**Hand-over after customer visit: six-axis small industrial arm for table-top mounting**

The customer supplies robots to machine builders, who bolt them into their own assembly and test cells. They want 1,500 arms a year, each delivered with a force sensor and a calibration pin.

**Work**
- Reach 600 mm from the base axis to the wrist centre.
- Payload 4 kg, counting everything beyond the tool face; centre of gravity up to 30 mm ahead of it and 30 mm off its axis.
- Joint speeds: 400°/s for base, shoulder and elbow, 500°/s for forearm roll and wrist bend, 650°/s for the tool axis.
- Travel: base ±150°; shoulder 55° back to 140° forward of upright; elbow folding 120° either way from straight; roll ±180°; bend ±120° with a bare tool face; tool axis ±320°.
- Repeatability ±0.03 mm.

**Fit**
- Table: four M8 on a 160 mm square. Two 6 mm pins stand 49 mm ahead of centre, 79 mm to either side.
- Tool face: ISO 9409-1-31.5-4-M5.
- Sensor: Ø80 × 27 mm, six M5 screws on a 69 mm circle, four M5 threads on a 44 mm circle in front.
- Calibration pin: Ø6 mm, 155 mm off the tool axis.
- Shoulder and upper arm at most 190 mm wide, the sensor's lead apart.
- At most 31 kg with sensor and pin; two people lift it into the cell.

**Services**
- Separate controller; 200 V drives, 1,100 W of motors in all.
- Nine signal lines and four 4 mm air tubes from base to forearm, inside the arm.
- Every axis holds its load when power fails. Positions survive a shutdown, and whatever keeps them is replaceable with the robot bolted down.
- Dry indoor cells, IP40.

Our shop and regular suppliers cover machining, grinding, sheet metal, welding, foundry work, forging, extrusion, plastics and rubber moulding, heat treatment, coating, electronics and catalogue drive parts.

The designer's answer:

## What 4 kg at full stretch asks of the joints

1. **Size the drives at full stretch.** J1 to J6 are the axes from the base out. I estimate the links beyond the shoulder at 4.7, 3, 2.8 and 1 kg. With the arm level, J2 holds (4 × 0.595 + 2.85 kg m of links) × 9.81 = 51 N m. J3 holds (4 × 0.345 + 0.63) × 9.81 = 20 N m. At J5 the payload sits √(95² + 30²) = 100 mm from the axis, which with the wrist makes 4.2 N m.

| Axis | Holding, N m | Drive, lasting / peak, N m | Total ratio | Speed at 6,000 rpm |
|---|---|---|---|---|
| J1 | 0 | 51 / 127 | 80 | 450°/s |
| J2 | 51 | 61 / 96 | 80 | 450°/s |
| J3 | 20 | 25 / 44 | 69.6 | 517°/s |
| J4 | 4.2 | 7 / 21 | 62.5 | 576°/s |
| J5 | 4.2 | 4.8 / 12 | 61.9 | 581°/s |
| J6 | 1.2 | 3.7 / 12 | 50 | 720°/s |

2. **Strain wave reducers on every axis.** One arcminute of play in a planetary gearbox at J1 would be 600 × 0.00029 = 0.17 mm at the wrist, far beyond ±0.03 mm.

3. **Motors of 400, 400, 150 and three of 50 W**, 1,100 W together. Each has a spring-applied brake. J2's 1.27 N m × 80 holds 102 N m, and J3's 0.48 × 69.6 holds 33 N m.

## Folding the elbow without widening the arm

4. **Two links of 250 mm, shoulder 100 mm ahead of the base axis.** That gives the 600 mm. Links of 300 and 200 mm reach as far, but folded by 120° they leave the wrist 265 mm from the shoulder, against 250 mm.

5. **Each hub sits between two cheeks.** The reducer's crossed roller bearing locates the hub on the right. On the left it floats on a hollow trunnion, which leaves a 35 mm way for cables. A one-sided joint would need that way through its reducer.

6. **Every motor stands beside its joint and drives by toothed belt; those of J2, J3, J5 and J6 lie across the links.** A 400 W motor is 108 mm long. In line with the J2 reducer, whose cap ends 70 mm from the centre plane, it would reach 178 mm out. With the left cover at 85 mm that is 263 mm. Lying across, it ends inside a total of 170 mm.

7. **Slotted motor plates** give 2 mm of belt travel. J1 to J3 have keys under the set screws, and the wrist drives have D-bores, so no set screw carries torque alone.

## Two axes in a wrist 65 mm long

8. **The J6 motor stays in the forearm.** Behind its reducer, motor and brake (69.5 mm) would push the tool face to about 135 mm from J5. The payload alone would then ask 4 × 9.81 × 0.168 = 6.6 N m of J5's 4.8. So a belt and a pair of mitre gears carry J6 past the J5 axis. The controller corrects J6 as J5 bends.

9. **J5 uses a bare size 14 gear set.** A closed unit 25 mm long, starting 26.5 mm from the centre plane, would end at 1.5 mm, inside the mitre gears' 10.7 mm radius. The bare set leaves 12.5 mm. Its bearings are then mine to provide: a 6709 on a fixed hub and a 6807 opposite, adjusted by a picked shim.

10. **Flat brakes, 14 mm long, sit in front of plain 50 W motors**, because braked ones are too long to lie across the forearm.

## Cables that turn with the arm

11. **One harness runs up the middle of the joints**: through liners of 26 mm bore at J1, 35 mm at J2 and J3, and 21 mm at J4. It carries nine user lines and four air tubes. It is tied on both sides of each of these joints, and its plugs, ring terminals and hoses come off without soldering. Over J4 it twists along 392 mm.

12. **The sensor's lead runs outside**, with loops for the joints.

13. **A lithium cell on the front hatch cover keeps the encoder counts.** It changes with the base bolted down, and with the controller on, which feeds the encoders meanwhile.

## Making 1,500 a year

- **Base, turret, upper arm, elbow, forearm, wrist:** A356, gravity die cast, milled and painted. Sand cores form the hollows, which pressure die casting could not take and a cutter could not reach from solid. Shapes get 1.5° draft and 1 to 1.5 mm of stock on most machined faces.
- **Covers:** ABS mouldings, mostly 2.4 mm thick. They open the drives without disturbing them.
- **Motor plates, panels, tie bars:** laser cut, flat, with no bends.
- **Trunnions, J5 hub, cartridges:** turned C45. Trunnions and hub have their related seats cut in one chucking; the cartridges are bored from both ends.
- **Input shafts, stop studs:** 42CrMo4, hardened and ground.
- **Tool flange:** turned stainless 303. The sensor adapter, offset plate and pin holder are 6061.
- **Bought:** motors, brakes, reducers, belts, pulleys, mitre gears, bearings, seals, connectors, fittings and sensor.

## Building it from the table up

1. Join the J1 reducer, ring and stop on the bench; lower them into the base. Hang the motor and fit its belt.
2. Screw the turret to the reducer through the openings in its top.
3. Slide the upper arm between the cheeks. Fit the reducer from the right, the trunnion from the left, then input shaft, cap, motor and belt. Repeat at the elbow.
4. Fit the J4 reducer and motor, then the forearm, screwed on through the fork's root.
5. Build the wrist on the bench, slide it into the fork, and fit its shafts, shim, retainer, motors and belts.
6. Thread and plug the harness; close floor, panel and hatch.
7. Set zeros with a gauge pin, close the covers, mount sensor and pin.

For service, the covers and the belts of J2, J3, J5 and J6 come off with the links in place. At J1 and J4 the harness runs through the belt's loop and must be drawn out first.

## Check against the brief

- **Volume:** met by the processes chosen: over 250 days it is six arms a day, which one die or mould for each part can supply. Moulds and dies are not costed.
- **Reach:** met, 100 + 250 + 250 = 600 mm.
- **Payload:** holding torque met on every axis; J5 has the least margin, 4.2 of 4.8 N m. Strength is missed in the forearm, which has two weak places; the rest of the structure is to be tested. The roof beside the user window sees an estimated 44 MPa at J3's peak torque, against a fatigue limit near 47. At the fork's root one cheek takes a whole side load: an estimated 40 MPa at 3 g, but 62 with J4's peak torque on top, which is above that limit if it recurs in every cycle. Both places must be thickened until these loads, recurring, leave the fatigue margin usual for castings; J2 and J3 then carry more.
- **Speeds:** met by the gearing at 6,000 rpm; how quickly the arm gets there with 4 kg is to be tested. With J5 at 500°/s, J6 still reaches 710°/s.
- **Travel:** base ±170°, shoulder −65° to 160°, elbow 135° and 141° from straight, bend ±135° bare and tool axis ±360° are met. **Roll is met only in part:** J4 has ±200°, but beyond about 112° of elbow fold either way the forearm enters the fork and J4 must stay at zero. To ask the buyer: is roll needed from 112° to 120° of fold? That would take cheeks slimmer from front to back, as the moved brakes need the width.
- **Repeatability:** to be tested. Mitre backlash of 0.04 mm at 10 mm radius, divided by 50, is 0.012 mm at the pin.
- **Table, tool face, sensor, pin:** met. The foot has four 9 mm holes for M8 bolts on a 160 mm square and two for 6 mm pins, 49 mm ahead and 79 mm to either side. The flange is drawn to ISO 9409-1-31.5-4-M5, the Ø80 × 27 mm sensor has its screws on 69 and 44 mm circles, and the Ø6 mm pin stands 155 mm off the axis.
- **Width:** still to be checked. It is 170 mm over the covers and 174 mm over a tie mount, but the moved brakes of J2 and J3 add to that. At 14 mm, like the wrist's, they would make it 188 of 190 mm; whether brakes of their torque come so flat is open.
- **Mass:** not yet shown. I estimate 27.9 of 31 kg with sensor and pin, 14 kg for each of the two who lift it, but without the moved brakes and the thicker forearm. Their weight has to be added first.
- **Supply and services:** met, 200 V and 1,100 W; nine lines and four tubes inside.
- **Holding and positions:** positions met, and holding too while the belts are whole. With a broken belt holding is missed: the brakes act through the belts, so its axis is freed. J2 and J3 need their brakes on the reducers' input shafts, holding over 51 / 80 = 0.64 and 20 / 50 = 0.4 N m, at some cost in width; the same has to be worked out for J4, J5 and J6.
- **IP40:** to be tested.

Trade-offs, not all of them settled:
- The stops do not take a full-speed overrun unharmed. J1's dents its ring, and J2 and J3 have no room for a longer stroke. Even over the 10° that J2 could spare, stopping 4 kg from 450°/s takes 105 m/s² and loads J3 with 4 × 105 × 0.345 = 145 N m, against its peak of 44. So a hit may cost parts, which are then replaced, but every stop must hold the arm with 4 kg at full speed; that has to be proved before release.
- The harness at J4 is a wearing part, whose life is to be tested. Some air hoses bend tightly in the forearm; their radii must be compared with the least that the hose's maker allows.
- The sensor's lead flexes and twists hard at the ends of J3, J4 and J6, so programs should not go there every cycle. As the brief sets no such bound, this stays open: the lead needs longer loops, or a type made for twisting, until it lasts over the whole travel asked for.
- J6's brake plug needs tweezers.
- The drag of the sealed J4 reducer is unknown until measured; J4 has 7 − 4.2 = 2.8 N m to spare for it.

Open points, not yet in the model that follows:
- These hold up its release: arm held without belts and within 190 mm and 31 kg, proof that the stops hold, stronger forearm, a lasting sensor lead.
- Roll at full fold holds up only the upper arm's die and its covers' mould.

design.py (build123d, millimetres) builds the pieces and their assembly, and ends with product, the parts list, where each made piece names the folder of its shop programs. Its other words: bodies: what moves as one, the first standing still; joins: how the copies of a body hold; joints: a tree, each at 0 in the pose drawn; couples: gears, screws, belts and cables; order: each copy with the way it comes from, and how far; show: about six seconds of the product at work; stands: false if it is held, hung or bolted down; mounted: what a wall, door or bench holds; yearly: how many are made in a year; spec: the ratings, loads, sizes and flows of such a product; drives: what moves each axis; tools: tool points with their payload; harnesses: wires and cables with their ends, holds and runs, cut to length; tolerances: datums, sizes and fits that matter, by piece. Part 1 of 5:

FILE: design.py
"""Six-axis table-top arm, 600 mm reach and 4 kg payload, with a force sensor and a calibration pin on its flange."""

import math
from collections import namedtuple
from contextlib import contextmanager
from functools import cache

from build123d import *


# ------------------------------------------------------------------ axes
# Each link has its own frame: x forward, y to the robot's left, z up when all joints stand at zero.
SHOULDER = (100, 320)  # J2 ahead of J1, and above the foot
UPPER_ARM, FOREARM, HAND = 250, 250, 65
POSE = {"J1": 103.5, "J2": 70.5, "J3": -39.5, "J4": 0, "J5": 59, "J6": -35.5}
RANGE = {"J1": (-170, 170), "J2": (-65, 160), "J3": (-225, 51), "J4": (-200, 200), "J5": (-135, 135), "J6": (-360, 360)}
SPEED = {"J1": 450, "J2": 450, "J3": 514, "J4": 555, "J5": 555, "J6": 720}
TORQUE = {"J1": (51, 127), "J2": (61, 96), "J3": (25, 44), "J4": (7, 21), "J5": (4.8, 12), "J6": (3.7, 12)}
REDUCTION = {"J1": 50, "J2": 80, "J3": 50, "J4": 50, "J5": 50, "J6": 50}
TEETH = {"J1": (40, 64), "J2": (40, 40), "J3": (28, 39), "J4": (32, 40), "J5": (28, 34), "J6": (28, 28)}  # motor, reducer
OVERRUN = {"J1": (1, 1), "J2": (0.5, 1), "J3": (0.5, 0.5)}  # degrees from the ends of a range to its stop

FRAME = {"base": Location((0, 0, 0), (0, 0, 90))}
FRAME["turret"] = FRAME["base"] * Rot(0, 0, POSE["J1"])
FRAME["upper arm"] = FRAME["turret"] * Pos(SHOULDER[0], 0, SHOULDER[1]) * Rot(0, POSE["J2"], 0)
FRAME["elbow"] = FRAME["upper arm"] * Pos(0, 0, UPPER_ARM) * Rot(0, POSE["J3"], 0)
FRAME["forearm"] = FRAME["elbow"] * Rot(POSE["J4"], 0, 0)
FRAME["wrist"] = FRAME["forearm"] * Pos(FOREARM, 0, 0) * Rot(0, POSE["J5"], 0)
FRAME["hand"] = FRAME["wrist"] * Rot(POSE["J6"], 0, 0)

FORE, AFT, LEFT, RIGHT, UP, DOWN = (1, 0, 0), (-1, 0, 0), (0, 1, 0), (0, -1, 0), (0, 0, 1), (0, 0, -1)

# ------------------------------------------------------------------ shop sizes
DRAFT = math.tan(math.radians(1.5))
STOCK = 1.5  # on cast faces that are machined
CAST_R = 2  # in cast corners
EDGE = 0.3  # broken edge of turned pieces
LEAD_IN = 0.5  # chamfer at the mouth of a seat
TIGHT, SNUG = 0.01, 0.005  # interference of large and of small bearings, on one ring; the other ring slides
END_PLAY = 0.15  # behind a sliding outer ring
PITCH = {2.5: 0.45, 3: 0.5, 4: 0.7, 5: 0.8, 6: 1, 8: 1.25, 10: 1.5}
CLEAR = {2.5: 2.9, 3: 3.4, 4: 4.5, 5: 5.5, 6: 6.6}
HEAD = {2.5: 4.5, 3: 5.5, 4: 7, 5: 8.5, 6: 10, 8: 13}
BELT_PITCH, BELT_LINE, BELT_BACK = 3, 0.38, 1.3  # 3M belts: pitch, cord above the pulley's tips, thickness of the back
GROOVE_R, GROOVE_DEPTH, GROOVE_MOUTH, TOOTH_R = 0.91, 1.28, 2.55, 0.3  # HTD 3M pulleys: root radius, depth, width between the tips, tip radius

# ------------------------------------------------------------------ drawing aids
Cut = namedtuple("Cut", "kind on size depth")  # a machined feature below the plane "on", whose z points at the tool
Turned = namedtuple("Turned", "outside inside")  # steps (diameter, from, to) along z


def at(point, out, across=None):
    return Plane(origin=point, z_dir=out, x_dir=across or (LEFT if abs(out[0]) > 0.3 else FORE))


def flank(x, z, y, turn=0):
    """The plane at y on a link's left or right side, facing outward, its x turned up from forward."""
    return at((x, y, z), LEFT if y > 0 else RIGHT, (math.cos(math.radians(turn)), 0, math.sin(math.radians(turn))))


def polar(radius, angle, centre=(0, 0)):
    return centre[0] + radius * math.cos(math.radians(angle)), centre[1] + radius * math.sin(math.radians(angle))


def circle_of(diameter, count, start=0):
    angles = count if isinstance(count, tuple) else [start + 360 * k / count for k in range(count)]
    return [polar(diameter / 2, a) for a in angles]


def four(x, y, centre=(0, 0)):
    return [(centre[0] + i * x, centre[1] + k * y) for i, k in ((1, 1), (-1, 1), (-1, -1), (1, -1))]


def spots(on, points, lift=0):
    return [Plane(origin=on.from_local_coords((x, y, lift)), x_dir=on.x_dir, z_dir=on.z_dir) for x, y in points]


def behind(on, depth=0):
    """The plane that faces the other way, depth below this one."""
    return Plane(origin=on.origin - on.z_dir * depth, x_dir=on.x_dir, z_dir=-on.z_dir)


def mirrored(half):
    return half + [(-p[0], *p[1:]) for p in reversed(half) if p[0]]


def winding(points):
    return math.copysign(1, sum(a[0] * b[1] - a[1] * b[0] for a, b in zip(points, points[1:] + points[:1])))


def corners(points):
    """A polygon of corners (x, y, radius) as the arcs (centre x, centre y, radius) that round them; hollow arcs are negative."""
    arcs = []
    for before, (x, y, r), after in zip(points[-1:] + points[:-1], points, points[1:] + points[:1]):
        a, b = (Vector(p[0] - x, p[1] - y).normalized() for p in (before, after))
        centre = Vector(x, y) + (a + b) * (r / a.cross(b).length)
        arcs.append((centre.X, centre.Y, math.copysign(r, b.cross(a).Z * winding(points))))
    return arcs


def oblong(x0, x1, y0, y1, r):
    return corners([(x0, y0, r), (x1, y0, r), (x1, y1, r), (x0, y1, r)])


def rim(arcs, inset=0):
    """The face inside a chain of arcs and their common tangents."""
    arcs = [(Vector(x, y), r - inset) for x, y, r in arcs[:: int(winding(arcs))]]
    normals = []
    for (a, ra), (b, rb) in zip(arcs, arcs[1:] + arcs[:1]):
        normals.append(math.degrees(math.atan2((b - a).Y, (b - a).X) - math.acos((ra - rb) / (b - a).length)))
    edges = []
    for k, (centre, r) in enumerate(arcs):
        start, end = normals[k - 1], normals[k]
        sweep = (end - start) % 360 if r > 0 else -((start - end) % 360)
        following, next_r = arcs[(k + 1) % len(arcs)]
        edges.append(Edge.make_three_point_arc(*(centre + polar(r, a) for a in (start, start + sweep / 2, end))))
        edges.append(Edge.make_line(centre + polar(r, end), following + polar(next_r, end)))
    return Face(Wire(edges))


def tapered(arcs, *levels, on=Plane.XY):
    """A solid through levels (height, inset) of one outline."""
    return Solid.make_loft([(on.offset(z) * rim(arcs, inset)).outer_wire() for z, inset in levels], ruled=True)


def drafted(arcs, half):
    """A side view (x, z) cast from y = -half to half, with draft from the parting at y = 0."""
    return tapered(arcs, (-half, 0), (0, -half * DRAFT), (half, 0), on=Plane.XZ)


def prism(arcs, z0, z1, on=Plane.XY, inset=0):
    return Solid.extrude(on.offset(z0) * rim(arcs, inset), on.z_dir * (z1 - z0))


def across(arcs, y0, y1, inset=0):
    return prism(arcs, -y0, -y1, Plane.XZ, inset)


def rod(d, z0, z1, on=Plane.XY):
    return Solid.make_cylinder(d / 2, abs(z1 - z0), on.offset(min(z0, z1)))


def cone(d0, d1, z0, z1, on=Plane.XY):
    return Solid.make_cone(d0 / 2, d1 / 2, z1 - z0, on.offset(z0))


def block(x0, x1, y0, y1, z0, z1):
    return Solid.make_box(abs(x1 - x0), abs(y1 - y0), abs(z1 - z0), Plane((min(x0, x1), min(y0, y1), min(z0, z1))))


def hexagon(flats, z0, z1, on=Plane.XY):
    return Solid.extrude(on.offset(z0) * Face(Wire.make_polygon(circle_of(flats / math.cos(math.pi / 6), 6))), on.z_dir * (z1 - z0))


def eased(solid, radius, *ways):
    """A solid with the edges rounded on the ends that face these ways."""
    return solid.fillet(radius, [edge for way in ways for edge in solid.faces().sort_by(Axis((0, 0, 0), way))[-1].edges()])


def contour(steps, outward=1):
    """Points (radius, z) along turned steps, with each standing edge broken; a low step is all chamfer."""
    points = []
    for k, (d, z0, z1) in enumerate(steps):
        before, after = (outward * (d - steps[n][0]) / 2 if 0 <= n < len(steps) else d for n in (k - 1, k + 1))
        first, last = (EDGE if rise > 2 * EDGE else max(rise, 0) for rise in (before, after))
        points += [(d / 2 - outward * first, z0), (d / 2, z0 + max(first, EDGE))] if first else [(d / 2, z0)]
        points += [(d / 2, z1 - max(last, EDGE)), (d / 2 - outward * last, z1)] if last else [(d / 2, z1)]
    return [p for p, q in zip(points, [(0, 0), *points]) if math.dist(p, q) > 1e-6]


def half_section(piece):
    outside = contour(piece.outside)
    inside = contour(piece.inside, -1) if piece.inside else [(0, outside[0][1]), (0, outside[-1][1])]
    return Face(Wire.make_polygon([(r, 0, z) for r, z in outside + inside[::-1]]))


def holes(kind, planes, size, depth):
    return [Cut(kind, on, size, depth) for on in planes]


def counterbored(planes, m, sunk, depth):
    return holes("drill", planes, CLEAR[m], depth) + holes("sink", planes, HEAD[m] + (1 if m > 3 else 0.5), sunk)


def faced(on, x0, x1, y0, y1, stock=STOCK):
    return Cut("face", on.offset(stock + 0.5), (x0, x1, y0, y1), stock + 0.5)


def degrees_of(length, stop):
    return math.degrees(length / stop.radius)


def stop_ends(joint, beyond=0):
    """The angles at which a stop's pin strikes, as its groove's face sees them, or so many millimetres further on."""
    stop, way = STOPS[joint], 1 if joint == "J1" else -1
    return sorted(stop.angle + way * (end + side * (over + degrees_of(beyond, stop))) for end, over, side in zip(RANGE[joint], OVERRUN[joint], (-1, 1)))


def stop_groove(on, joint):
    """The arc in which a stop runs; its ends allow for the play, and at J2 for the buffers."""
    stop = STOPS[joint]
    return Cut("arc", on, (stop.radius, *stop_ends(joint, BUFFERS[joint].length if joint == "J2" else -STOP_PLAY), stop.over + 2 * STOP_PLAY), stop.reach + 1)


def earth_point(on):
    return [Cut("sink", on.offset(2), EARTH_FACE_D, 2), Cut("tap", on, 4, EARTH_DEPTH)]


def cutter(cut):
    kind, on, size, depth = cut
    if kind == "face":
        return [on.location * block(*size, -depth, 0)]
    if kind in ("pocket", "keyway"):
        return [prism(size, -depth, 0, on)]
    if kind == "disc":  # a face that a disc cutter reaches through a smaller hole: the two diameters
        return [rod(size[0], -depth, 0, on)]
    if kind == "arc":
        radius, start, end, width = size
        with BuildSketch() as slot:
            SlotArc(Edge.make_three_point_arc(*(polar(radius, a) for a in (start, (start + end) / 2, end))), width)
        return [Solid.extrude(on * slot.face(), on.z_dir * -depth)]
    r = size / 2
    if kind == "tap":
        core, drilled = (size - PITCH[size]) / 2, depth + 2 * PITCH[size]
        side = [(r, 0), (r, -depth), (core, -depth), (core, -drilled), (0, -drilled - core * math.tan(math.radians(20)))]
    elif kind == "ream":
        side = [(r, 0), (r, -depth), (r - 0.1, -depth), (r - 0.1, -depth - 1), (0, -depth - 1 - (r - 0.1) * math.tan(math.radians(20)))]
    elif kind == "drill":
        side = [(r, 0), (r, -depth), (0, -depth - r * math.tan(math.radians(20)))]
    elif kind == "countersink":
        side = [(r, 0), (0, -r)]
    elif kind in ("seat", "roughed"):  # a roughed seat is finished by a line bore from the far side
        side = [(r + LEAD_IN, 0), (r, -LEAD_IN), (r, -depth), (0, -depth)]
    else:
        side = [(r, 0), (r, -depth), (0, -depth)]
    return [on.location * Solid.revolve(Face(Wire.make_polygon([(x, 0, z) for x, z in [(0, 0), *side]])), 360, Axis.Z)]


def machine(cuts):
    """Takes machined features out of the part that is being built; like holes go as one pattern."""
    patterns = {}
    for cut in cuts:
        patterns.setdefault((cut.kind, str(cut.size)), []).extend(cutter(cut))
    for tools in patterns.values():
        add(tools, mode=Mode.SUBTRACT)


def machined(blank, cuts):
    with BuildPart() as piece:
        add(blank)
        machine(cuts)
    return piece.part


def turned(steps, cuts=()):
    with BuildPart() as piece:
        revolve(half_section(steps), Axis.Z)
        machine(cuts)
    return piece.part


def hollowed(outside, *rooms):
    with BuildPart() as piece:
        add(outside)
        for room in rooms:
            add(room, mode=Mode.SUBTRACT)
    return piece.part


# ------------------------------------------------------------------ sizes of the links
# Turret and upper arm share their widths: hub, cheek, seats in the cheek, pocket floor, seam, cover.
HUB_Y, CHEEK_Y, SEAT_Y, FLOOR_Y, SEAM_Y, COVER_Y = 50, 51, 57, 58, 72, 85
WALL, COVER_WALL, SKIRT, NOTCH, NOTCH_SEAT = 5, 2.4, 6.5, 5, 2.6
COVE = 1.3  # radius inside a cover, where its walls meet
# Stops: a hardened pin runs in a groove of the next link. Radius, angle, pin, size over its sleeve, reach into the groove, shank or foot
Stop = namedtuple("Stop", "radius angle pin over reach shank")
STOPS = {"J1": Stop(57, 180, 9, 9, 8, 18), "J2": Stop(41.5, 90, 14, 14, 10, 16), "J3": Stop(37.5, 130, 8, 11, 7, 12)}
STOP_PLAY, STUD_Y, STUD_HEAD = 0.5, 68, 3
# Urethane buffers: at J1 the pin is a dog that slides between two of them in the ring; at J2 they lie in the ends of the groove.
# Length from the centre of the pin to that of the head, width of the head and of the waist, which has room to swell
Buffer = namedtuple("Buffer", "length head waist")
BUFFERS, BUFFER_T, BUFFER_NOSE = {"J1": Buffer(34, 13, 11), "J2": Buffer(8, 15, 13)}, 8, 9
DOWEL_D, DOWEL_L, DOWEL_PLAY = 5, 12, 0.03  # clocks a link to its reducer
GAUGE_D, GAUGE_DEPTH, GAUGE_R = 3, 5, 39  # with a cover off, a gauge pin drops through two links when their joint stands at zero
EARTH_FACE_D, EARTH_DEPTH = 12, 6  # bare seat and thread of an earth screw
TIE_SPAN, TIE_BAR, TIE_NECK, TIE_PITCH, TIE_Y = 62, (70, 8, 3), 7.5, 21, 61

COLUMN_D, COLUMN_TOP, RING_D, RING_TOP = (160, 154), 178, 158, 194
FOOT, FOOT_H, FOOT_BOLTS, FOOT_SEAT_D, FOOT_PINS = 184, 20, 160, 18, [(49, 79), (49, -79)]  # for M8 bolts with ISO 7089 washers
BOX_END, BOX_TOP, BOX_HALF, BOX_BLEND, BASE_WALL = -146, (163, 172.4), 68, 3, 9
PANEL_CORNERS = mirrored([(BOX_HALF, 4, 3), (BOX_HALF, 122, 8), (53, 163, 3)])
PANEL_SCREWS = mirrored([(62.5, 10), (48, 157)])
PANEL_SEAT = at((BOX_END, 0, 0), AFT, RIGHT)
GASKET_T, PANEL_T = 1, 2
PANEL_FACE = PANEL_SEAT.offset(GASKET_T + PANEL_T)
WINDOW_CORNERS = mirrored([(54, 14, 4), (64, 24, 4), (64, 121, 6), (54, 147, 4), (44, 151, 4)])
PANEL, PANEL_WINDOW = corners(PANEL_CORNERS), corners(WINDOW_CORNERS)
BRAKE_SOCKET, USER_SOCKET, GLAND_PLATE_AT = (-23, 120), (29, 120), (-12, 53)
AIR_INLETS = [(40, 100), (40, 80), (56.5, 100), (56.5, 80)]
GLAND_PLATE_D, GLAND_SCREWS, SOCKET_SCREWS = 90, circle_of(82, 4, 60), [(25, 0), (-25, 0)]
GLANDS = {"Signal": (-17, -2, 20, 9), "Power": (19, -2, 25, 16)}  # x, y, thread, cable
SCREEN_STUDS, PANEL_STUD, STUD_HOLE = {"Signal": (-14, -26), "Power": (12, -27)}, (48, 30), 4
HATCH_SEAT, HATCH, HATCH_WINDOW, HATCH_T = at((81, 0, 84), FORE), oblong(-42, 42, -58, 58, 7), oblong(-33, 33, -48, 48, 8), 3
HATCH_SCREWS = four(36, 52)
BASE_CAP_AT = at((-88, -20, 168), UP)
FLOOR_PLATE = [(0, 0, 72), (-128, 51, 12), (-128, -51, 12)]
FLOOR_SEAT, FLOOR_T = at((0, 0, 7), DOWN), 4
FLOOR_SCREWS = [(66.5, 0), (0, 66.5), (0, -66.5), (-110, 58.5), (-110, -58.5), (-135, 0)]
RING_SCREWS = circle_of(142, 8, 22.5)
RING_DOWEL, J1_GAUGE = (71, 0), (0, -68)
J1_OUT = at((0, 0, 196.5), UP)
J1_MOTOR = at((-84.7, 0, 131), UP)  # for a 327 belt
BOARD, BOARD_AT, BOARD_HOLES, BOARD_POST = (70, 76, 1.6), (8, 0), four(31, 34), 8
CELL, CELL_HOLDER, CELL_SCREWS, CELL_HEADS = (14.5, 50.5), (57, 17, 3.2), [(15, 0), (-15, 0)], 2  # IEC 60086 size AA
CELL_AT = (0, 25)  # on the back of the hatch cover
CELL_SEAT = behind(spots(HATCH_SEAT, [CELL_AT])[0])
BASE_TIE, TIE_POST = at((-33, -20, 32), UP, RIGHT), 25
FLOOR_EARTH = (28, -46)
BASE_EARTHS = spots(HATCH_SEAT, [(-16, -40), (0, -40), (16, -40)], -10)  # bond to the links, to the panel, and the supply's earth
PADS = [(79, 20), (-84, 35)]  # y, half width
CLAMP_AT = flank(-17, 163, PADS[1][0])

TURRET_FACE = [(*SHOULDER, 50.5), (13, 350, -41), (17, 281, 25), (3, 251, 45), (24, 256, 39), (111, 217, -52)]
TURRET_SCREWS = [(*polar(50.5, 127, SHOULDER), 127), (*polar(50.5, -58, SHOULDER), -58), (21, 210, -66), (-38, 232.5, 204), (-28, 283.5, 134)]  # x, z, way out
TURRET_PLAN = corners([(64, 0, 60), (61, 32, 12), (46, 56, 8), (-52, 56, 8), (-63, 47, 8), (-65, 0, 60), (-63, -47, 8), (-52, -56, 8), (46, -56, 8), (61, -32, 12)])
TURRET_FOOT, TURRET_FLOOR, TURRET_FOOT_TOP, TURRET_FOOT_D = 195, 204.5, 207.5, 128
TURRET_BORE = 48
TURRET_BLEND = [*TURRET_FACE[:2], (8, 283, 24.5), (2, 252, 46.5), *TURRET_FACE[4:]]  # the cheeks' inner edges, which rise to the top cover's seam
RIDGE, BACK_SLOPE, SADDLE_SLOPE = (-3, 311.5), 35, 30
SADDLE_T, SADDLE_EDGE = 1, 14  # the saddle cover lies flush in the casting, so far down from the ridge
BACK = at((RIDGE[0], 0, RIDGE[1]), (-math.sin(math.radians(BACK_SLOPE)), 0, math.cos(math.radians(BACK_SLOPE))), LEFT)
SADDLE = at((RIDGE[0], 0, RIDGE[1]), (math.sin(math.radians(SADDLE_SLOPE)), 0, math.cos(math.radians(SADDLE_SLOPE))), RIGHT).offset(-SADDLE_T)
TOP_COVER_PLAN, TOP_COVER_LEAN, TOP_COVER_R = mirrored([(57, 0, 4), (57, 58, 10), (46, 72, 10)]), 8, 4.5
TOP_COVER_SIDE = [(85, -14, 3), (58, 17, 16), (40, 19.5, 20), (13, 11.5, 12), (-18, -14, 3)]  # down the back, height, radius
TOP_COVER_SCREWS = [(53, 6.5, -40, 0), (-53, 6.5, 180, 220), (53, 52, 0), (-53, 52, 180)]
TOP_COVER_GATE = 5.3  # inward from the third screw, under its boss
SADDLE_SCREWS = mirrored([(43, 28), (43, 52)])
J2_BELT = (117, 33)  # centre distance, slope
J2_MOTOR = flank(*polar(-J2_BELT[0], J2_BELT[1], SHOULDER), -SEAT_Y, J2_BELT[1])
J2_SEAT, J2_TRUNNION = flank(*SHOULDER, -SEAT_Y), flank(*SHOULDER, SEAT_Y)
TURRET_TIE = flank(38, 278, TIE_Y, 90 + BACK_SLOPE)
TURRET_EARTH = flank(78, 278, TIE_Y)
TURRET_MARK = at((64.5, 0, 211), FORE)

ARM_FACE = mirrored([(0, UPPER_ARM, 42), (437.5, 187, -400), (7.5, 108, 35), (11.5, 95.5, 26)])
ARM_SCREWS = [(42.5, 249, 0), (-42.5, 249, 180), (42, 129, 0), (-42, 129, 180)]
ARM_HUB, HUB_FACED = mirrored([(0, 0, 55.5), (36, 100, 10)]), 60.5  # its flanks are milled so far up from J2
FORK_ROOT, SCOOP = 143, (46, 54)
J3_MOTOR = flank(0, 100.8, -SEAT_Y, 90)  # for a 399 belt
J3_SEAT, J3_TRUNNION = flank(0, UPPER_ARM, -SEAT_Y), flank(0, UPPER_ARM, SEAT_Y, 90 - STOPS["J3"].angle)
ARM_TIE = flank(0, 148, TIE_Y, 180)
ARM_EARTH = flank(26, 196, TIE_Y)
ARM_MARK = at((-47.5, -62, 147), AFT)

ELBOW_FRONT, ELBOW_REAR, ELBOW_TOP, ELBOW_CHIN, ELBOW_HALF, ELBOW_HUB_D, ELBOW_FLARE_D = 57, -53.5, 63, -75, 42, 93, 102
ELBOW_SECTION = [(29.5, ELBOW_CHIN, 8), (ELBOW_HALF, -39, 45), (ELBOW_HALF, 46, 1.5), (29, 48.7, 1), (28.3, ELBOW_TOP, 1.5)]  # half width, height, radius
ELBOW_BROW, ELBOW_JAW, JAW_R = ((30, ELBOW_TOP), -35), ((25, ELBOW_CHIN), 42), 6  # where the two slopes to the front begin, and their angles
ELBOW_BACK = at((ELBOW_REAR, 0, 0), AFT, RIGHT)
HOOD_SCREWS = [(35, 41.5, 0, 80), (-35, 41.5, 100, 180), (35, -33, 0), (-35, -33, 180)]
HOOD_SIDE = [(-4, 72), (6, 62.5), (20, 34), (31.5, 17), (31.5, -26), (7, ELBOW_CHIN + 1), (-4, ELBOW_CHIN - 10)]  # depth, height
ELBOW_PLUGS, PLUG_Y = [(51, 23.5), (51, -23.5)], 41.5
ELBOW_BOSS = (39, 40)
TOP_PLATE_AT, TOP_PLATE_T, TOP_PLATE_SCREWS = at((-4, 0, 62.5), UP), 2, four(12, 13)
TOP_PLATE = mirrored([(0, -10, 14), (10.5, -12, 6), (10.5, 12, 6)])  # bulges on the right
LAMP_AT = at((-36, -17, 62.5), UP)
RIDGE_FOOT, RIDGE_TOP = (Vector(0, -y, z) for y, z, _ in ELBOW_SECTION[-2:])
ELBOW_MOUNT = at(RIDGE_FOOT + (RIDGE_TOP - RIDGE_FOOT) * 0.6, Vector(FORE).cross(RIDGE_TOP - RIDGE_FOOT), FORE)  # for the sensor's lead, on the ridge's right flank
J4_OUT, J4_SEAT = at((60, 0, 0), FORE), at((34, 0, 0), FORE)
J4_MOTOR = at((9, 0, -48), FORE, UP)
J4_GAUGE = (-29, -32.5)
ELBOW_TIE = at((ELBOW_REAR, 0, 24), AFT, LEFT)
ELBOW_EARTH = spots(ELBOW_BACK, [(30, -6)])[0]

FORE_ROOT, FORE_WALL, FORE_SEAM, FORE_FLOOR, FORK_HALF, WRIST_R = 58.5, 66, 35, 31, 28, 32
FORE_SEAT, FORE_SEAT_D = 71, 50  # of the J4 output screws
FORE_TIE = at((85, -12, -34), (*polar(1, -25), 0), (*polar(1, 65), 0))  # a hook in the floor, askew so that the harness bows clear of the left cover
TIE_HOOK = [(-6, 0, 1), (9, 0, 2), (11, -10, 1), (3.5, -10, 1), (3.5, -3, 1), (-2.5, -3, 0.5), (-2.5, -4.5, 0.5), (-6, -4.5, 1)]
FORE_SIDE = [(FOREARM, 0, WRIST_R), (236, 182.2, -150), (164, 15.5, 30), (138, 15.5, 30), (104, 99.2, -60), (66.5, 31, 8), (72.5, -31.5, 14), (164, -15.5, 30), (236, -182.2, -150)]
FORE_SCREWS = [(278, 0, 0), (239, 28, 90), (239, -28, -90), (176, 39.5, 68), (176, -39.5, -68), (66, 0, 180), (105, -41.5, -90)]
FORE_COVER, FORE_BULGE, FORE_EDGE, FORE_NOTCH_SEAT = 6.5, 15, 2.5, 2
FORK_WALL, FORK_HOLE, FORK_LIP = 186, 50, 4  # the wall at the fork's root, its opening, and the lip that the plug grips
# Ribs under the cover stiffen each cheek of the fork, above and below its belt. These are the right cheek's
FORK_RIBS = [corners([(174, 38, 2), (179.5, 31.5, 2), (240, 24, 2), (240, 50, 2), (174, 50, 2)]),
             corners([(174, -38, 2), (179.5, -31.5, 2), (179.5, -5, 2), (223, -14.5, 3), (231, -24, 6), (240, -24, 2), (240, -50, 2), (174, -50, 2)])]
# A rib crosses the roof at the foot of the user plate, where the window leaves only the hood's two walls to carry the arm
ROOF_RIB = corners([(82, 37.5, 0.5), (92, 29.5, 3), (103, 37.5, 0.5)])
USER_TILT = 18
USER_SEAT = at((93, 0, 39.5), (math.cos(math.radians(USER_TILT)), 0, math.sin(math.radians(USER_TILT))))
USER_HOOD = [(31, 30), (31, 52), (18.5, 64.5)]
USER_PLATE = corners(mirrored([(31, 0.6, 1), (31, 13.2, 2), (18, 26.8, 2)]))
USER_SCREWS, USER_SOCKET_AT = [(11, 22.8), (-11, 22.8)], (0, 10)
AIR_OUTLETS = [(19.5, 14.8), (22.5, 5.7), (-19.5, 14.8), (-22.5, 5.7)]
J5_MOTOR, J6_MOTOR = flank(144, 20, -25), flank(144, -20, 25)
J5_SEAT, J5_PAD_D, J5_RIM = flank(FOREARM, 0, -26.5, 180), 49, 1  # the pad in the fork; its rim centres the J5 hub and backs the 6709
FOREARM_EARTH = flank(101, 28, -25)
FOREARM_MARK = at((FOREARM, -31.5, WRIST_R + 0.5), UP)

WRIST_LEFT, WRIST_RIGHT, WRIST_NOSE, WRIST_GAP = 21, -26.2, 33, 1.2
CARTRIDGE_D, CARTRIDGE_SCREWS, CARTRIDGE_SEAT = 22, circle_of(27, 4, 45), 26.5
J6_PILOT, WRIST_O_RING = (38, 2), (39, 1)
BUSH_D, BUSH_FLANGE = 20, (38, 2.9, 4.9)  # of the J5 shaft, from the pad outward
J5_GAUGE, J6_GAUGE = polar(27, -140), (0, -23.5)  # at J6 the pin passes a gauge plate on the tool flange
J6_SEAT = at((WRIST_NOSE, 0, 0), FORE, UP)
SIX_OF_EIGHT = (0, 45, 135, 180, 225, 315)
# J5 has a bare size 14 gear set, 50 across and 11 long: wave generator, circular spline, the flexspline's boss and its bore
WAVE_14, J5_LENGTH, J5_SPLINE, J5_BOSS, J5_BOSS_BORE = 35, 14, (50, 4.5), (24, -5.5, -3), 11
J5_RING_SCREWS, J5_BOSS_SCREWS, J5_HUB_SCREWS = circle_of(44, tuple(a + 90 for a in SIX_OF_EIGHT)), circle_of(19, 8, 22.5), circle_of(30, 6)
# The wrist turns on a 6709 at the right and a 6807 at the left, which a retainer and a picked shim set against each other
SUPPORT_AT, SUPPORT_SHIM, RETAINER_Y, RETAINER_T, RETAINER_SCREWS = WRIST_LEFT + WRIST_GAP, (41, 47, 0.8), 30, 1, circle_of(52.4, 3, 60)
J5_FLOOR = flank(0, 0, J5_SEAT.origin.Y + J5_LENGTH)
J6_SCREWS, J6_LENGTH = circle_of(47, SIX_OF_EIGHT), 25
J6_POST, LEAD_POST = at((0, 26.5, 21), LEFT), 40  # spot face on the right of the J6 housing, for the post that carries the sensor's lead
FLANGE = at((HAND, 0, 0), FORE, DOWN)
FLANGE_T, FLANGE_SCREWS = 9, circle_of(30, (75.5, 104.5, 165.5, 194.5, 255.5, 284.5))
J6_OUT_SCREWS = [(-x, y) for x, y in FLANGE_SCREWS]
FLANGE_DOWEL = (0, 8)
TOOL_SCREWS, TOOL_PIN = circle_of(31.5, 4, 45), [(15.75, 0)]  # ISO 9409-1-31.5-4-M5
TOOL_D, ADAPTER_T, SENSOR_H, OFFSET_T, OFFSET = 80, 8, 27, 10, 155
SENSOR_SCREWS, PLATE_SCREWS, PROBE_SCREWS = circle_of(69, 6, 48), circle_of(44, 4, 45), circle_of(26, 4, 45)

# Motors with the usual 60 and 38 servo flanges, their shafts ordered to length: frame, length, flange, pilot, shaft, shaft length, screw, screw places,
# power and encoder socket from the rear end; a braked one has the brake in its case and a keyway in its shaft
Motor = namedtuple("Motor", "frame length flange pilot shaft reach m screws power encoder braked")
MOTOR_400 = Motor(60, 108, 6.5, 50, 14, 25, 5, tuple(circle_of(70, 4, 45)), 33, 20, True)
MOTOR_150 = Motor(38, 104, 6, 30, 8, 22, 3, tuple(circle_of(45, 4, 45)), 33, 20, True)
MOTOR_50 = MOTOR_150._replace(length=55.5, reach=28.5, power=25, encoder=13, braked=False)
# A braked 50 W motor is too long to lie across the forearm, so a flat brake sits on the shaft of a plain one, between flange and plate
BRAKE_T, BRAKE_PLUG, ENCODER_L, PILOT_H = 14, 10, 19, 2.5
# Motor plates: motor, thickness, screw and its length, outline, slots along the belt, eye for the spring balance that tensions it
Plate = namedtuple("Plate", "motor t m length outline slots eyes", defaults=[()])
J1_PLATE = Plate(MOTOR_400, 5, 5, 16, corners([(31, -48, 4), (31, 48, 4), (-31, 48, 4), (-42, 0, 8), (-31, -48, 4)]), four(18, 40), [(-35, 0)])
J2_PLATE = Plate(MOTOR_400, 5, 5, 16, corners([(30, -31, 4), (46, -22, 4), (46, 22, 4), (30, 31, 4), (-30, 31, 4), (-45, -13, 4), (-44, -21, 4), (-30, -31, 4)]), [(38, 8), (38, -15), (-37, -15)])
SMALL_PLATE = Plate(MOTOR_50, 4, 4, 12, corners(mirrored([(20, -19.5, 3), (32, -5, 3), (32, 5, 3), (20, 19.5, 3)])), [(25.5, 0), (-25.5, 0)])
J4_PLATE = Plate(MOTOR_50, 4, 4, 12, corners(mirrored([(0, -33.5, 6), (19.5, -20, 3), (19.5, 20, 3), (0, 33.5, 6)])), [(0, 26), (0, -26)])
TENSION = 2  # travel in the slots
# The reducers' gears are stock sizes; their flanges are made to the robot maker's drawing.
# Cup-type reducers: flange, body, output, depth of the output face, wave generator, screws in flange and output
Cup = namedtuple("Cup", "flange body output depth wave m screws out_m out_screws o_ring dowel")
J2_CUP = Cup(90, 72, 54, 31, 50, 4, circle_of(82, 12, J2_BELT[1] + 15), 6, circle_of(34, 6), 62, (0, 21))  # each strand of the belt runs between two heads
J3_CUP = Cup(76, 62, 44, 22, 42, 3, circle_of(69, 8), 5, circle_of(30, 6, 30), 52, (17, 0))
CUP_PAD, CUP_FLANGE, CAP_TOP, WEB, SPIGOT_D = 3, 8, 11, 7, 20
CUP_CAM, CUP_KEY, CUP_SET_SCREW, CUP_BEARING, CUP_SEAL, CUP_END = (-8, -1.5), -2, 1, 4, 10, 24  # along the input shaft
CUP_BORE, CUP_HUB, CUP_WASHER = 12, 22, (10, 16, 0.5)
# Hollow reducers, below their output face: housing, its top and bottom, output, shaft, its bore and end
Hollow = namedtuple("Hollow", "housing top bottom output shaft bore end m screws out_m out_screws collar dowel")
J1_SCREWS = circle_of(102, tuple(range(-135, 136, 30)))  # none at the rear, where the belt and the stop lie
J1_OUT_SCREWS = circle_of(64, tuple(a for a in range(18, 360, 36) if a % 90))  # none under the turret's ridge
J1_HOLLOW = Hollow(110, -13.5, -39.5, 85, 38, 29, -54, 4, J1_SCREWS, 5, J1_OUT_SCREWS, 54, (0, 34))
J4_HOLLOW = Hollow(80, -13, -26, 52, 29, 24, -45, 3, circle_of(72, 8, 22.5), 4, circle_of(40, 4, 30) + circle_of(40, 4, 60), 32, (0, 20))
TRUNNION_D, TRUNNION_FLAT, TRUNNION_SCREWS = 48, 27.5, circle_of(57, 4, 45)
# Driven pulleys: bore, width, set screw; where each belt's pulleys begin above the motor's face
PULLEY = {"J1": (38, 10.5, 4), "J2": (10, 10.5, 4), "J3": (10, 7, 3), "J4": (J4_HOLLOW.shaft, 7, 3), "J5": (6, 7, 3), "J6": (6, 7, 3)}
PULLEY_LIFT = {"J1": 13.5, "J2": 13.5, "J3": 14.2, "J4": 6.8, "J5": 6.8, "J6": 6.8}
J1_KEY = J1_MOTOR.origin.Z + PULLEY_LIFT["J1"] + PULLEY["J1"][1] / 2 - J1_OUT.origin.Z
FLAT = 0.5  # depth of the flats on shafts
KEYS, KEY_L = {8: (3, 1.8, 1.4), 10: (3, 1.8, 1.4), 12: (4, 2.5, 1.8), 14: (5, 3, 2.3), 38: (4, 2.5, 1.8)}, 10  # DIN 6885 (servo makers put the 3 on 8 too, and a hollow 38 takes the 4), by shaft: key, depth in shaft and hub
KEYED = ("J1", "J2", "J3")  # every hub between brake and reducer has a key under its set screw; those of the wrist have D-bores
ROUND_BORE = {"J5": 2.1, "J6": 0.8}  # so far a pulley's D-bore is round, next to its shaft's shoulder
RECESSES = {"J5": (20, 1.8)}  # in the driven pulley, over the nose of the bearing bush
BEARINGS = {"6809": (45, 58, 7), "6709": (45, 55, 6), "6807": (35, 47, 7), "6800": (10, 19, 5), "698": (8, 19, 6), "688": (8, 16, 5), "MR105": (5, 10, 4)}
SEALS = {"J1": (85, 95, 5), "Input": (10, 14, 3), "Mitre": (8, 12, 3)}
WASHERS = {2.5: (2.7, 6, 0.5), 3: (3.2, 7, 0.5), 4: (4.3, 9, 0.8), 5: (5.3, 10, 1)}  # ISO 7089
MITRE_TEETH, MITRE_MODULE, MITRE_FACE, MITRE_HUB, SHIM = 20, 1, 4, (15, 11, 15), (6, 12, 0.2)


def plate_screws(plate, on, lift=0):
    return spots(on, plate.slots, lift)


def tie_screws(on, lift=0):
    return spots(on, [(TIE_SPAN / 2, 0), (-TIE_SPAN / 2, 0)], lift)


def cover_screws(screws, y):
    return [flank(x, z, y) for x, z, _ in screws]


def grown(arcs, by):
    return [(x, y, r + by) for x, y, r in arcs]


# ------------------------------------------------------------------ base
@cache
def base_outside():
    with BuildPart() as box:
        loft([Plane.YZ.offset(x) * rim(corners(mirrored([(BOX_HALF, -9, 1), (BOX_HALF, 122.5, 8), (half, top, 4), (0, top + half * DRAFT, 30)])))
              for x, half, top in ((BOX_END - 4, 53.4, BOX_TOP[0]), (-30, 50, BOX_TOP[1]))], ruled=True)
        add(drafted(oblong(BOX_END - 1, 0, -1, 200, 1), BOX_HALF + 1), mode=Mode.INTERSECT)
    with BuildPart() as column:
        add(cone(*COLUMN_D, 2, COLUMN_TOP + 5))
        add(drafted(oblong(-95, 95, -9, COLUMN_TOP + 1, 1), 85), mode=Mode.INTERSECT)
    with BuildPart() as base:
        add([column.part, box.part])
        fillet([edge for edge in new_edges(column.part, box.part, combined=base.part) if edge.center().Z > FOOT_H], BOX_BLEND)
        add(drafted(oblong(-FOOT / 2, FOOT / 2, -1.2, FOOT_H, 3), FOOT / 2) & prism(oblong(-FOOT / 2 - 3, FOOT / 2 + 3, -FOOT / 2 - 1, FOOT / 2 + 1, 16), -9, 30))
        for y, half in PADS:  # pads for cable clamps
            add(tapered(oblong(-half, half, 150, 175, 3), (-0.75 * y, -0.6), (-y, 0), on=Plane.XZ))
        add(drafted(oblong(50, HATCH_SEAT.origin.X + 1, FOOT_H - 2, HATCH_SEAT.origin.Z + 59, 2), 43))  # frame of the hatch
    return base.part


@cache
def base_room():
    """The sand core, out through the floor, the top, the hatch and the panel window."""
    with BuildPart() as room:
        add(eased(cone(COLUMN_D[0] - 2 * BASE_WALL, COLUMN_D[1] - 2 * BASE_WALL, 14, 160), CAST_R, UP, DOWN))
        add(prism(corners(mirrored([(61, 14, 4), (61, 122, 6), (47, 160, 4)])), BOX_END + 9, -25, Plane.YZ))
        ledge = J1_MOTOR.origin.Z + J1_PLATE.t - STOCK
        add([prism(oblong(x - 5.5, x + 5.5, *sorted((34 * s, 75 * s)), 4), ledge, 170) for x in (-102.5, -66.5) for s in (1, -1)], mode=Mode.SUBTRACT)
        add(prism(PANEL_WINDOW, -22, 20, PANEL_SEAT))
        add(prism(HATCH_WINDOW, -26, 20, HATCH_SEAT))
        add(prism(oblong(-21.5, 21.5, -72, -35, 5), -20, -9, HATCH_SEAT), mode=Mode.SUBTRACT)  # ledge of the earth screws
        add(prism(FLOOR_PLATE, -22, 16, inset=10))
        add(rod(117, 150, COLUMN_TOP + 22))
    return room.part


BASE_UNDERSIDE, BASE_TOP = at((0, 0, 0), DOWN), at((0, 0, COLUMN_TOP), UP)
J1_LEDGES = behind(J1_MOTOR, -J1_PLATE.t)
BASE_CUTS = [
    faced(BASE_UNDERSIDE, -155, 99, -96, 96, 4.5),
    Cut("pocket", BASE_UNDERSIDE, grown(FLOOR_PLATE, 0.5), FLOOR_SEAT.origin.Z),
    *holes("tap", spots(FLOOR_SEAT, FLOOR_SCREWS), 4, 11),
    *holes("drill", spots(BASE_UNDERSIDE, four(FOOT_BOLTS / 2, FOOT_BOLTS / 2)), 9, FOOT_H + 2),
    *holes("ream", spots(BASE_UNDERSIDE, FOOT_PINS), 6, 8),
    *holes("sink", plate_screws(J1_PLATE, J1_LEDGES, 2), 24, 2),
    faced(BASE_TOP, -85, 85, -85, 85, 3.5),
    Cut("seat", BASE_TOP, 124, 19),
    *holes("tap", spots(BASE_TOP, RING_SCREWS), 6, 12.5),
    *holes("ream", spots(BASE_TOP, [RING_DOWEL]), DOWEL_D, DOWEL_L / 2),
    *holes("sink", spots(Plane.XY, four(FOOT_BOLTS / 2, FOOT_BOLTS / 2), FOOT_H + 1), FOOT_SEAT_D, 2),
    Cut("bore", BASE_CAP_AT.offset(10), 32, 10),
    Cut("bore", BASE_CAP_AT, 22, 13),
    faced(PANEL_SEAT, -72, 72, -4, 170, 3),
    *holes("tap", spots(PANEL_SEAT, PANEL_SCREWS), 4, 10.5),
    Cut("pocket", HATCH_SEAT.offset(3), oblong(-54, 54, -59, 71, 10.5), 3),
    *holes("tap", spots(HATCH_SEAT, HATCH_SCREWS), 4, 9),
    *[cut for on in BASE_EARTHS for cut in earth_point(on)],
]
BASE_JIG_CUTS = [Cut("tap", CLAMP_AT, 4, 9), *holes("tap", plate_screws(J1_PLATE, J1_LEDGES), 5, 11.5)]


def make_base():
    return machined(hollowed(base_outside(), base_room()), BASE_CUTS + BASE_JIG_CUTS)


J1_SEAT_Z = J1_OUT.origin.Z + J1_HOLLOW.top
J1_SEAL = SEALS["J1"]
J1_RING = Turned([(123.96, COLUMN_TOP - 5, COLUMN_TOP), (RING_D, COLUMN_TOP, RING_TOP)],
                 [(J1_HOLLOW.housing, COLUMN_TOP - 5, J1_SEAT_Z), (88, J1_SEAT_Z, RING_TOP - J1_SEAL[2]), (J1_SEAL[1], RING_TOP - J1_SEAL[2], RING_TOP)])
RING_FACE = at((0, 0, RING_TOP), UP)
DOG_FLOOR, DOG_SWEEP = RING_FACE.offset(-BUFFER_T), degrees_of(BUFFERS["J1"].length, STOPS["J1"])
J1_RING_CUTS = [
    *counterbored(spots(RING_FACE, RING_SCREWS), 6, 6.5, 17),
    *holes("tap", spots(RING_FACE, J1_HOLLOW.screws), 4, 12.5),
    *holes("tap", spots(RING_FACE, [(-69, 0)]), 6, 10),  # spare hole
    Cut("arc", RING_FACE, (STOPS["J1"].radius, STOPS["J1"].angle - DOG_SWEEP, STOPS["J1"].angle + DOG_SWEEP, BUFFERS["J1"].head), BUFFER_T),
    *holes("ream", spots(RING_FACE, [RING_DOWEL]), DOWEL_D + DOWEL_PLAY, 17),
    *holes("ream", spots(RING_FACE, [J1_GAUGE]), GAUGE_D, GAUGE_DEPTH),
    Cut("bore", BASE_CAP_AT.offset(RING_TOP - BASE_CAP_AT.origin.Z), 32, 17),  # way for the base cap
]


def make_j1_ring():
    return turned(J1_RING, J1_RING_CUTS)


# ------------------------------------------------------------------ turret and upper arm
def cheek_pocket(face, screws, side, bosses):
    """The room under a side cover, less the bosses for its screws and for what it holds."""
    top = SEAM_Y + STOCK + 1
    with BuildPart() as pocket:
        add(eased(tapered(face, (-side * FLOOR_Y, WALL - SKIRT), (-side * top, WALL - SKIRT - 0.8), on=Plane.XZ), CAST_R, (0, -side, 0)))
        add([cone(11.6, 10, -1, 18, on) for on in cover_screws(screws, side * FLOOR_Y)], mode=Mode.SUBTRACT)
        for boss in bosses:
            add(boss, mode=Mode.SUBTRACT)
    return pocket.part


def cheek_bosses(joint, seat, cup, trunnion, tie, earth):
    """By side: the reducer's pad on the right; posts for the tie bar, the earth screw and the stop on the left."""
    r = STOPS[joint].shank / 2 + 4
    boss = tapered([(0, 0, r), (0, WALL, r)], (SEAT_Y - STUD_Y, -0.5), (1, 0), on=stop_stud(joint, trunnion))
    return {-1: [cone(cup.flange + 0.4, cup.flange, 0, CUP_PAD + 1, seat)],
            1: [*[cone(11, 10, -6, 0, on) for on in [*tie_screws(tie), earth.offset(1)]], boss]}


def motor_window(motor, on, z0, z1):
    half = motor.frame / 2 + 1
    return prism(oblong(-half - TENSION / 2, half + TENSION / 2, -half, half, 4), z0, z1, on)

def cheek_cuts(joint, screws, seat, cup, trunnion, motor, plate, tie, earth, extent):
    """Both cheeks of a fork: trunnion, stop and tie bar on the left, reducer and motor on the right, from where both seats are bored in line."""
    x0, x1, z0, z1 = extent
    high, boss = SEAM_Y - SEAT_Y, STUD_Y - SEAT_Y + 1
    return [
        faced(flank(0, 0, SEAM_Y), x0, x1, -z1, -z0),
        Cut("pocket", trunnion.offset(boss), [(0, 0, 34), *[(x, TRUNNION_FLAT - 9.5, 10.5) for x in (17, -17)]], boss),
        Cut("roughed", trunnion, TRUNNION_D, 7),
        *holes("tap", spots(trunnion, TRUNNION_SCREWS), 4, 7.5),
        Cut("sink", stop_stud(joint, trunnion).offset(2), STOPS[joint].shank + STUD_HEAD + 1, 2),
        Cut("ream", stop_stud(joint, trunnion), STOPS[joint].shank, STUD_Y - HUB_Y),
        Cut("ream", gauge_hole(joint, flank(trunnion.origin.X, trunnion.origin.Z, FLOOR_Y)), GAUGE_D, FLOOR_Y - HUB_Y),
        *holes("tap", tie_screws(tie), 3, 6),
        *earth_point(earth),
        *holes("tap", cover_screws(screws, SEAM_Y), 4, 9),
        faced(flank(0, 0, -SEAM_Y), x0, x1, z0, z1),
        Cut("bore", seat.offset(high), cup.flange + 1, high - CUP_PAD),
        Cut("seat", seat.offset(CUP_PAD), cup.body, CUP_PAD + 7),
        Cut("line", behind(trunnion, 7), TRUNNION_D, 7.5),
        Cut("pocket", motor.offset(high), grown(plate.outline, 1.5), high),
        *holes("tap", spots(seat, cup.screws, CUP_PAD), cup.m, CUP_PAD + 7.5),
        *holes("tap", plate_screws(plate, motor), plate.m, 2 * plate.m + 1.5),
        *holes("tap", cover_screws(screws, -SEAM_Y), 4, 9),
    ]


def stop_stud(joint, trunnion):
    """The stop stands beside the flat of the trunnion's flange."""
    return spots(trunnion, [(0, STOPS[joint].radius)], STUD_Y - SEAT_Y)[0]


def gauge_hole(joint, on):
    """In the middle of the land between the ends of the stop groove."""
    return spots(on, [polar(GAUGE_R, STOPS[joint].angle + 180 - sum(RANGE[joint]) / 2)])[0]


def hub_face(cup):
    return flank(0, 0, cup.depth - SEAT_Y)


def hub_cuts(cup, joint, kind, extent):
    """A hub between two cheeks: reducer output on the right; from the left the stop groove and, in line, the seats of the support bearing and the output's spigot."""
    right, left, output = flank(0, 0, -HUB_Y), flank(0, 0, HUB_Y), hub_face(cup)
    return [
        Cut(kind, right.offset(2), extent, 2),
        Cut("bore", right, cup.body + 2, HUB_Y - SEAT_Y + cup.depth - 2),
        Cut("bore", output.offset(2), cup.output + 1, 2),
        *holes("drill", spots(output, cup.out_screws), CLEAR[cup.out_m], WEB + 1),
        *holes("ream", spots(output, [cup.dowel]), DOWEL_D + DOWEL_PLAY, WEB + 1),
        Cut(kind, left.offset(2), extent, 2),
        Cut("seat", left, BEARINGS["6809"][1] - TIGHT, BEARINGS["6809"][2]),
        Cut("bore", behind(output, WEB + 2), cup.output - 2, 2),  # under the heads of the output screws
        Cut("drill", behind(output, WEB), SPIGOT_D - 0.5, WEB + 4),
        Cut("line", behind(output, WEB), SPIGOT_D, WEB + 1),
        stop_groove(left, joint),
        Cut("ream", gauge_hole(joint, left), GAUGE_D, GAUGE_DEPTH),
    ]


def hub_cup(cup):
    """The metal round a reducer inside its hub, and the hollow that is cast in it."""
    on = hub_face(cup)
    return rod(cup.body + 11, -WEB, 40, on) + rod(cup.output - 4, -WEB - 1, 0, on), cone(cup.body - 3, cup.body - 1, 2 + STOCK, HUB_Y - SEAT_Y + cup.depth + 3, on)


def turret_side(stock):
    return corners([(-80, TURRET_FOOT + 3, 6), (70, TURRET_FOOT + 3, 6), (70, 242, 6), (*polar(65.5, -SADDLE_SLOPE, RIDGE), 6),
                    (*polar(-stock, -SADDLE_SLOPE, RIDGE), 0.5 if stock else 6), (*polar(-92, BACK_SLOPE, polar(-stock, -SADDLE_SLOPE, RIDGE)), 6)])


@cache
def turret_outside():
    foot = drafted(oblong(-80, 80, TURRET_FOOT - 1, TURRET_FOOT_TOP, 1), SEAM_Y + 4)
    bosses = cheek_bosses("J2", J2_SEAT, J2_CUP, J2_TRUNNION, TURRET_TIE, TURRET_EARTH)
    with BuildPart() as turret:
        add(prism(TURRET_PLAN, 190, 330) & across(turret_side(2), -60, 60))
        add(SADDLE.location * block(-60, 60, SADDLE_EDGE, 90, 0, 5), mode=Mode.SUBTRACT)
        add(foot & rod(TURRET_FOOT_D, TURRET_FOOT - 5, TURRET_FOOT_TOP + 5))
        for side in (1, -1):
            outlines = ((CHEEK_Y, rim(TURRET_BLEND, -SKIRT - 0.6)), (SEAM_Y + STOCK, rim(TURRET_FACE, -SKIRT)))
            loft([Plane.XZ.offset(-side * y) * outline for y, outline in outlines], ruled=True)
            add(cheek_pocket(TURRET_FACE, TURRET_SCREWS, side, [*bosses[side], foot]), mode=Mode.SUBTRACT)
    return turret.part


@cache
def turret_room():
    with BuildPart() as room:
        add(prism(TURRET_PLAN, 190, 330, inset=WALL + 0.5) & across(turret_side(0), -60, 60, WALL))
        add(prism(oblong(12, 40, -37.5, 37.5, 4), 250, 320))  # under the saddle cover
        add(prism(oblong(-46, -11.5, -42, 42, 4), 250, 325))  # under the top cover, over the J2 motor's plugs
        add(rod(180, 190, TURRET_FOOT_TOP) - cone(84, 92, TURRET_FLOOR + STOCK, TURRET_FOOT_TOP + 1), mode=Mode.SUBTRACT)  # over the stop groove
        add([motor_window(MOTOR_400, J2_MOTOR, -24, -8), rod(75, -22, -8, J2_MOTOR)])  # round the motor's flange
        add([rod(11, -15, 0, on) for on in plate_screws(J2_PLATE, J2_MOTOR)], mode=Mode.SUBTRACT)
        add([motor_window(MOTOR_400, J2_MOTOR, -12, 12), rod(58, -110, -100, J2_MOTOR)])
        add(across(corners([(-22, 208, 16), (24, 216, 14), (40, 256, 10), (10, 292, 10), (-32, 264, 12)]), 45, 70))  # cable way
        add([rod(J2_CUP.body - 4, -8, 12, J2_SEAT), rod(44, -8, 12, J2_TRUNNION), rod(44, 175, 210)])
    return room.part


TURRET_UNDERSIDE = at((0, 0, TURRET_FOOT), DOWN)
TURRET_CUTS = [
    *cheek_cuts("J2", TURRET_SCREWS, J2_SEAT, J2_CUP, J2_TRUNNION, J2_MOTOR, J2_PLATE, TURRET_TIE, TURRET_EARTH, (-55, 163, 192, 383)),
    faced(TURRET_UNDERSIDE, -66, 66, -66, 66, 4.5),
    Cut("seat", TURRET_UNDERSIDE, J1_HOLLOW.output, J1_OUT.origin.Z - TURRET_FOOT),
    Cut("bore", TURRET_UNDERSIDE, TURRET_BORE, 12),
    Cut("disc", at((0, 0, TURRET_FLOOR), DOWN), (76, TURRET_BORE), 4),  # seat of the output screws
    stop_groove(TURRET_UNDERSIDE, "J1"),
    Cut("ream", behind(spots(J1_OUT, [J1_HOLLOW.dowel])[0]), DOWEL_D, 9),
    Cut("sink", at((*J1_GAUGE, TURRET_FOOT), DOWN), 6, 5),
    Cut("ream", at((*J1_GAUGE, TURRET_FOOT + 5), DOWN), GAUGE_D, 9),
    *holes("drill", spots(TURRET_UNDERSIDE, J1_HOLLOW.out_screws), CLEAR[5], 10.5),
    faced(BACK, -70, 70, -6, 81, 2),
    *holes("tap", spots(BACK, [s[:2] for s in TOP_COVER_SCREWS]), 3, 6.5),
    *holes("drill", spots(BACK, [polar(TOP_COVER_GATE, 180, TOP_COVER_SCREWS[2][:2])]), 4, 1),  # room for the cover's gate mark
]
TURRET_JIG_CUTS = [*holes("tap", spots(SADDLE, SADDLE_SCREWS), 3, 6.5), Cut("drill", TURRET_MARK, 4, 3)]


def make_turret():
    return machined(hollowed(turret_outside(), turret_room()), TURRET_CUTS + TURRET_JIG_CUTS)


def scoop(wall):
    """The hollow in the upper arm's back, into which the forearm folds."""
    mouth = Plane(origin=(-56, 0, FORK_ROOT - 13), x_dir=UP, z_dir=FORE)
    return Solid.extrude(Face(Wire([Edge.make_ellipse(SCOOP[1] + 1.7 * wall, SCOOP[0] + wall, mouth)])), (48, 0, 72))


def throat(wall):
    """The bevel at the front of the fork's root, which the forearm comes down to at the end of J3's range"""
    bevel = at((30, 0, FORK_ROOT - 11), (math.sin(math.radians(RANGE["J3"][1])), 0, math.cos(math.radians(RANGE["J3"][1]))))
    return prism(oblong(-CHEEK_Y, CHEEK_Y, -wall, 40, CAST_R), -30, 60, Plane(origin=bevel.origin, x_dir=LEFT, z_dir=-bevel.y_dir))


@cache
def upper_arm_outside():
    bosses = cheek_bosses("J3", J3_SEAT, J3_CUP, J3_TRUNNION, ARM_TIE, ARM_EARTH)
    with BuildPart() as arm:
        add(drafted(ARM_HUB, HUB_Y + 0.6))
        add([block(-60, 60, y, 2 * y, HUB_FACED - 1, FORK_ROOT) for y in (HUB_Y, -HUB_Y)], mode=Mode.SUBTRACT)  # stock stands only where it is milled off
        add(drafted(grown(ARM_FACE, SKIRT), SEAM_Y + STOCK))
        for side in (1, -1):
            add(cheek_pocket(ARM_FACE, ARM_SCREWS, side, bosses[side]), mode=Mode.SUBTRACT)
        add(hub_cup(J2_CUP)[1], mode=Mode.SUBTRACT)
    return arm.part


@cache
def upper_arm_fork():
    with BuildPart() as fork:
        add(prism(corners(mirrored([(28, FORK_ROOT - 11, 10), (SCOOP[0] + 1, FORK_ROOT - 4, 2), (CHEEK_Y, FORK_ROOT, 2), (CHEEK_Y, 320, 2)])), -70, 70, Plane.YZ))
        add([scoop(0), throat(0) & block(0, 70, -60, 60, 0, 320)])
    return fork.part


@cache
def upper_arm_room():
    with BuildPart() as room:
        add(eased(across(mirrored([(0, 0, 50.5), (30, FORK_ROOT - 24.5, 8)]), WALL - HUB_Y, HUB_Y - 9), CAST_R, LEFT, RIGHT))
        add([hub_cup(J2_CUP)[0], rod(106, -STOPS["J2"].reach - WALL, 0, flank(0, 0, HUB_Y))], mode=Mode.SUBTRACT)
        add(eased(across(corners(mirrored([(20, 70, 12), (39, 86, 12), (37, FORK_ROOT - 16, 8)])), -CHEEK_Y, CHEEK_Y), CAST_R, LEFT, RIGHT))
        add(across(oblong(-36, 37, 71, 122, 15), 30, 70))  # cable way
        add([scoop(WALL), throat(WALL)], mode=Mode.SUBTRACT)
        add(motor_window(MOTOR_150, J3_MOTOR, -16, 12))
        add([rod(54, -17, 20, flank(0, 0, HUB_Y)), rod(13, -HUB_Y - 32, 0, flank(0, 0, HUB_Y))])
    return room.part


ARM_HEEL = at((0, 0, -55.6), DOWN)
UPPER_ARM_CUTS = [
    *cheek_cuts("J3", ARM_SCREWS, J3_SEAT, J3_CUP, J3_TRUNNION, J3_MOTOR, SMALL_PLATE, ARM_TIE, ARM_EARTH, (-55, 55, 58, 304)),
    *hub_cuts(J2_CUP, "J2", "pocket", oblong(-68, 68, -HUB_FACED, HUB_FACED, 10.5)),
    *holes("tap", [flank(-42, 69, side * (HUB_Y + 1)) for side in (1, -1)], 8, 13),  # for bolts that narrow the range
    faced(ARM_HEEL, -20, 20, -52, 52, 6),  # where the gate stood
]
ARM_JIG_CUTS = [Cut("drill", ARM_MARK, 4, 3.5)]


def make_upper_arm():
    return machined(hollowed(upper_arm_outside(), upper_arm_fork(), upper_arm_room()), UPPER_ARM_CUTS + ARM_JIG_CUTS)


# ------------------------------------------------------------------ elbow
def elbow_section(least=0):
    """Through casting and hood: a rounded chin, flat sides, and a square step up to the ridge. No standing corner is rounded less than least."""
    crown = 28 * DRAFT
    half = [(y, z, max(r, least * (r > 1))) for y, z, r in ELBOW_SECTION]
    return corners(mirrored([(0, ELBOW_CHIN - crown, 8), *half, (0, ELBOW_TOP + crown, 8)]))


@cache
def elbow_outside():
    (jaw, rise), (brow, fall) = ELBOW_JAW, ELBOW_BROW
    front, rear = ELBOW_FRONT + 1, ELBOW_REAR - 1
    slope = Plane(origin=(jaw[0], 0, jaw[1]), z_dir=(math.sin(math.radians(rise)), DRAFT, -math.cos(math.radians(rise)))).offset(0.8)
    side = [(rear, -90, 1), (front, -90, 1), (front, brow[1] + (front - brow[0]) * math.tan(math.radians(fall)), 2), (*polar(-12, fall, brow), 1), (rear, 70, 1)]
    with BuildPart() as elbow:
        add(prism(elbow_section(), -70, 75, Plane.YZ))
        split(bisect_by=slope, keep=Keep.BOTTOM)
        fillet([edge for edge in elbow.faces().sort_by(Axis(slope.origin, slope.z_dir))[-1].edges() if edge.center().X < 74], JAW_R)
        split(bisect_by=Plane.XZ, keep=Keep.BOTTOM)
        mirror(about=Plane.XZ)
        add(drafted(corners(side), ELBOW_HALF + 1), mode=Mode.INTERSECT)
        for y in (ELBOW_HALF, -ELBOW_HALF):
            add(cone(ELBOW_FLARE_D, ELBOW_HUB_D, -15, HUB_Y - ELBOW_HALF + 1, flank(0, 0, y)))  # flares up into the ridge
            add(cone(15, 12.5, -9, 7, flank(*ELBOW_BOSS, y)))
        add(hub_cup(J3_CUP)[1], mode=Mode.SUBTRACT)
    return elbow.part
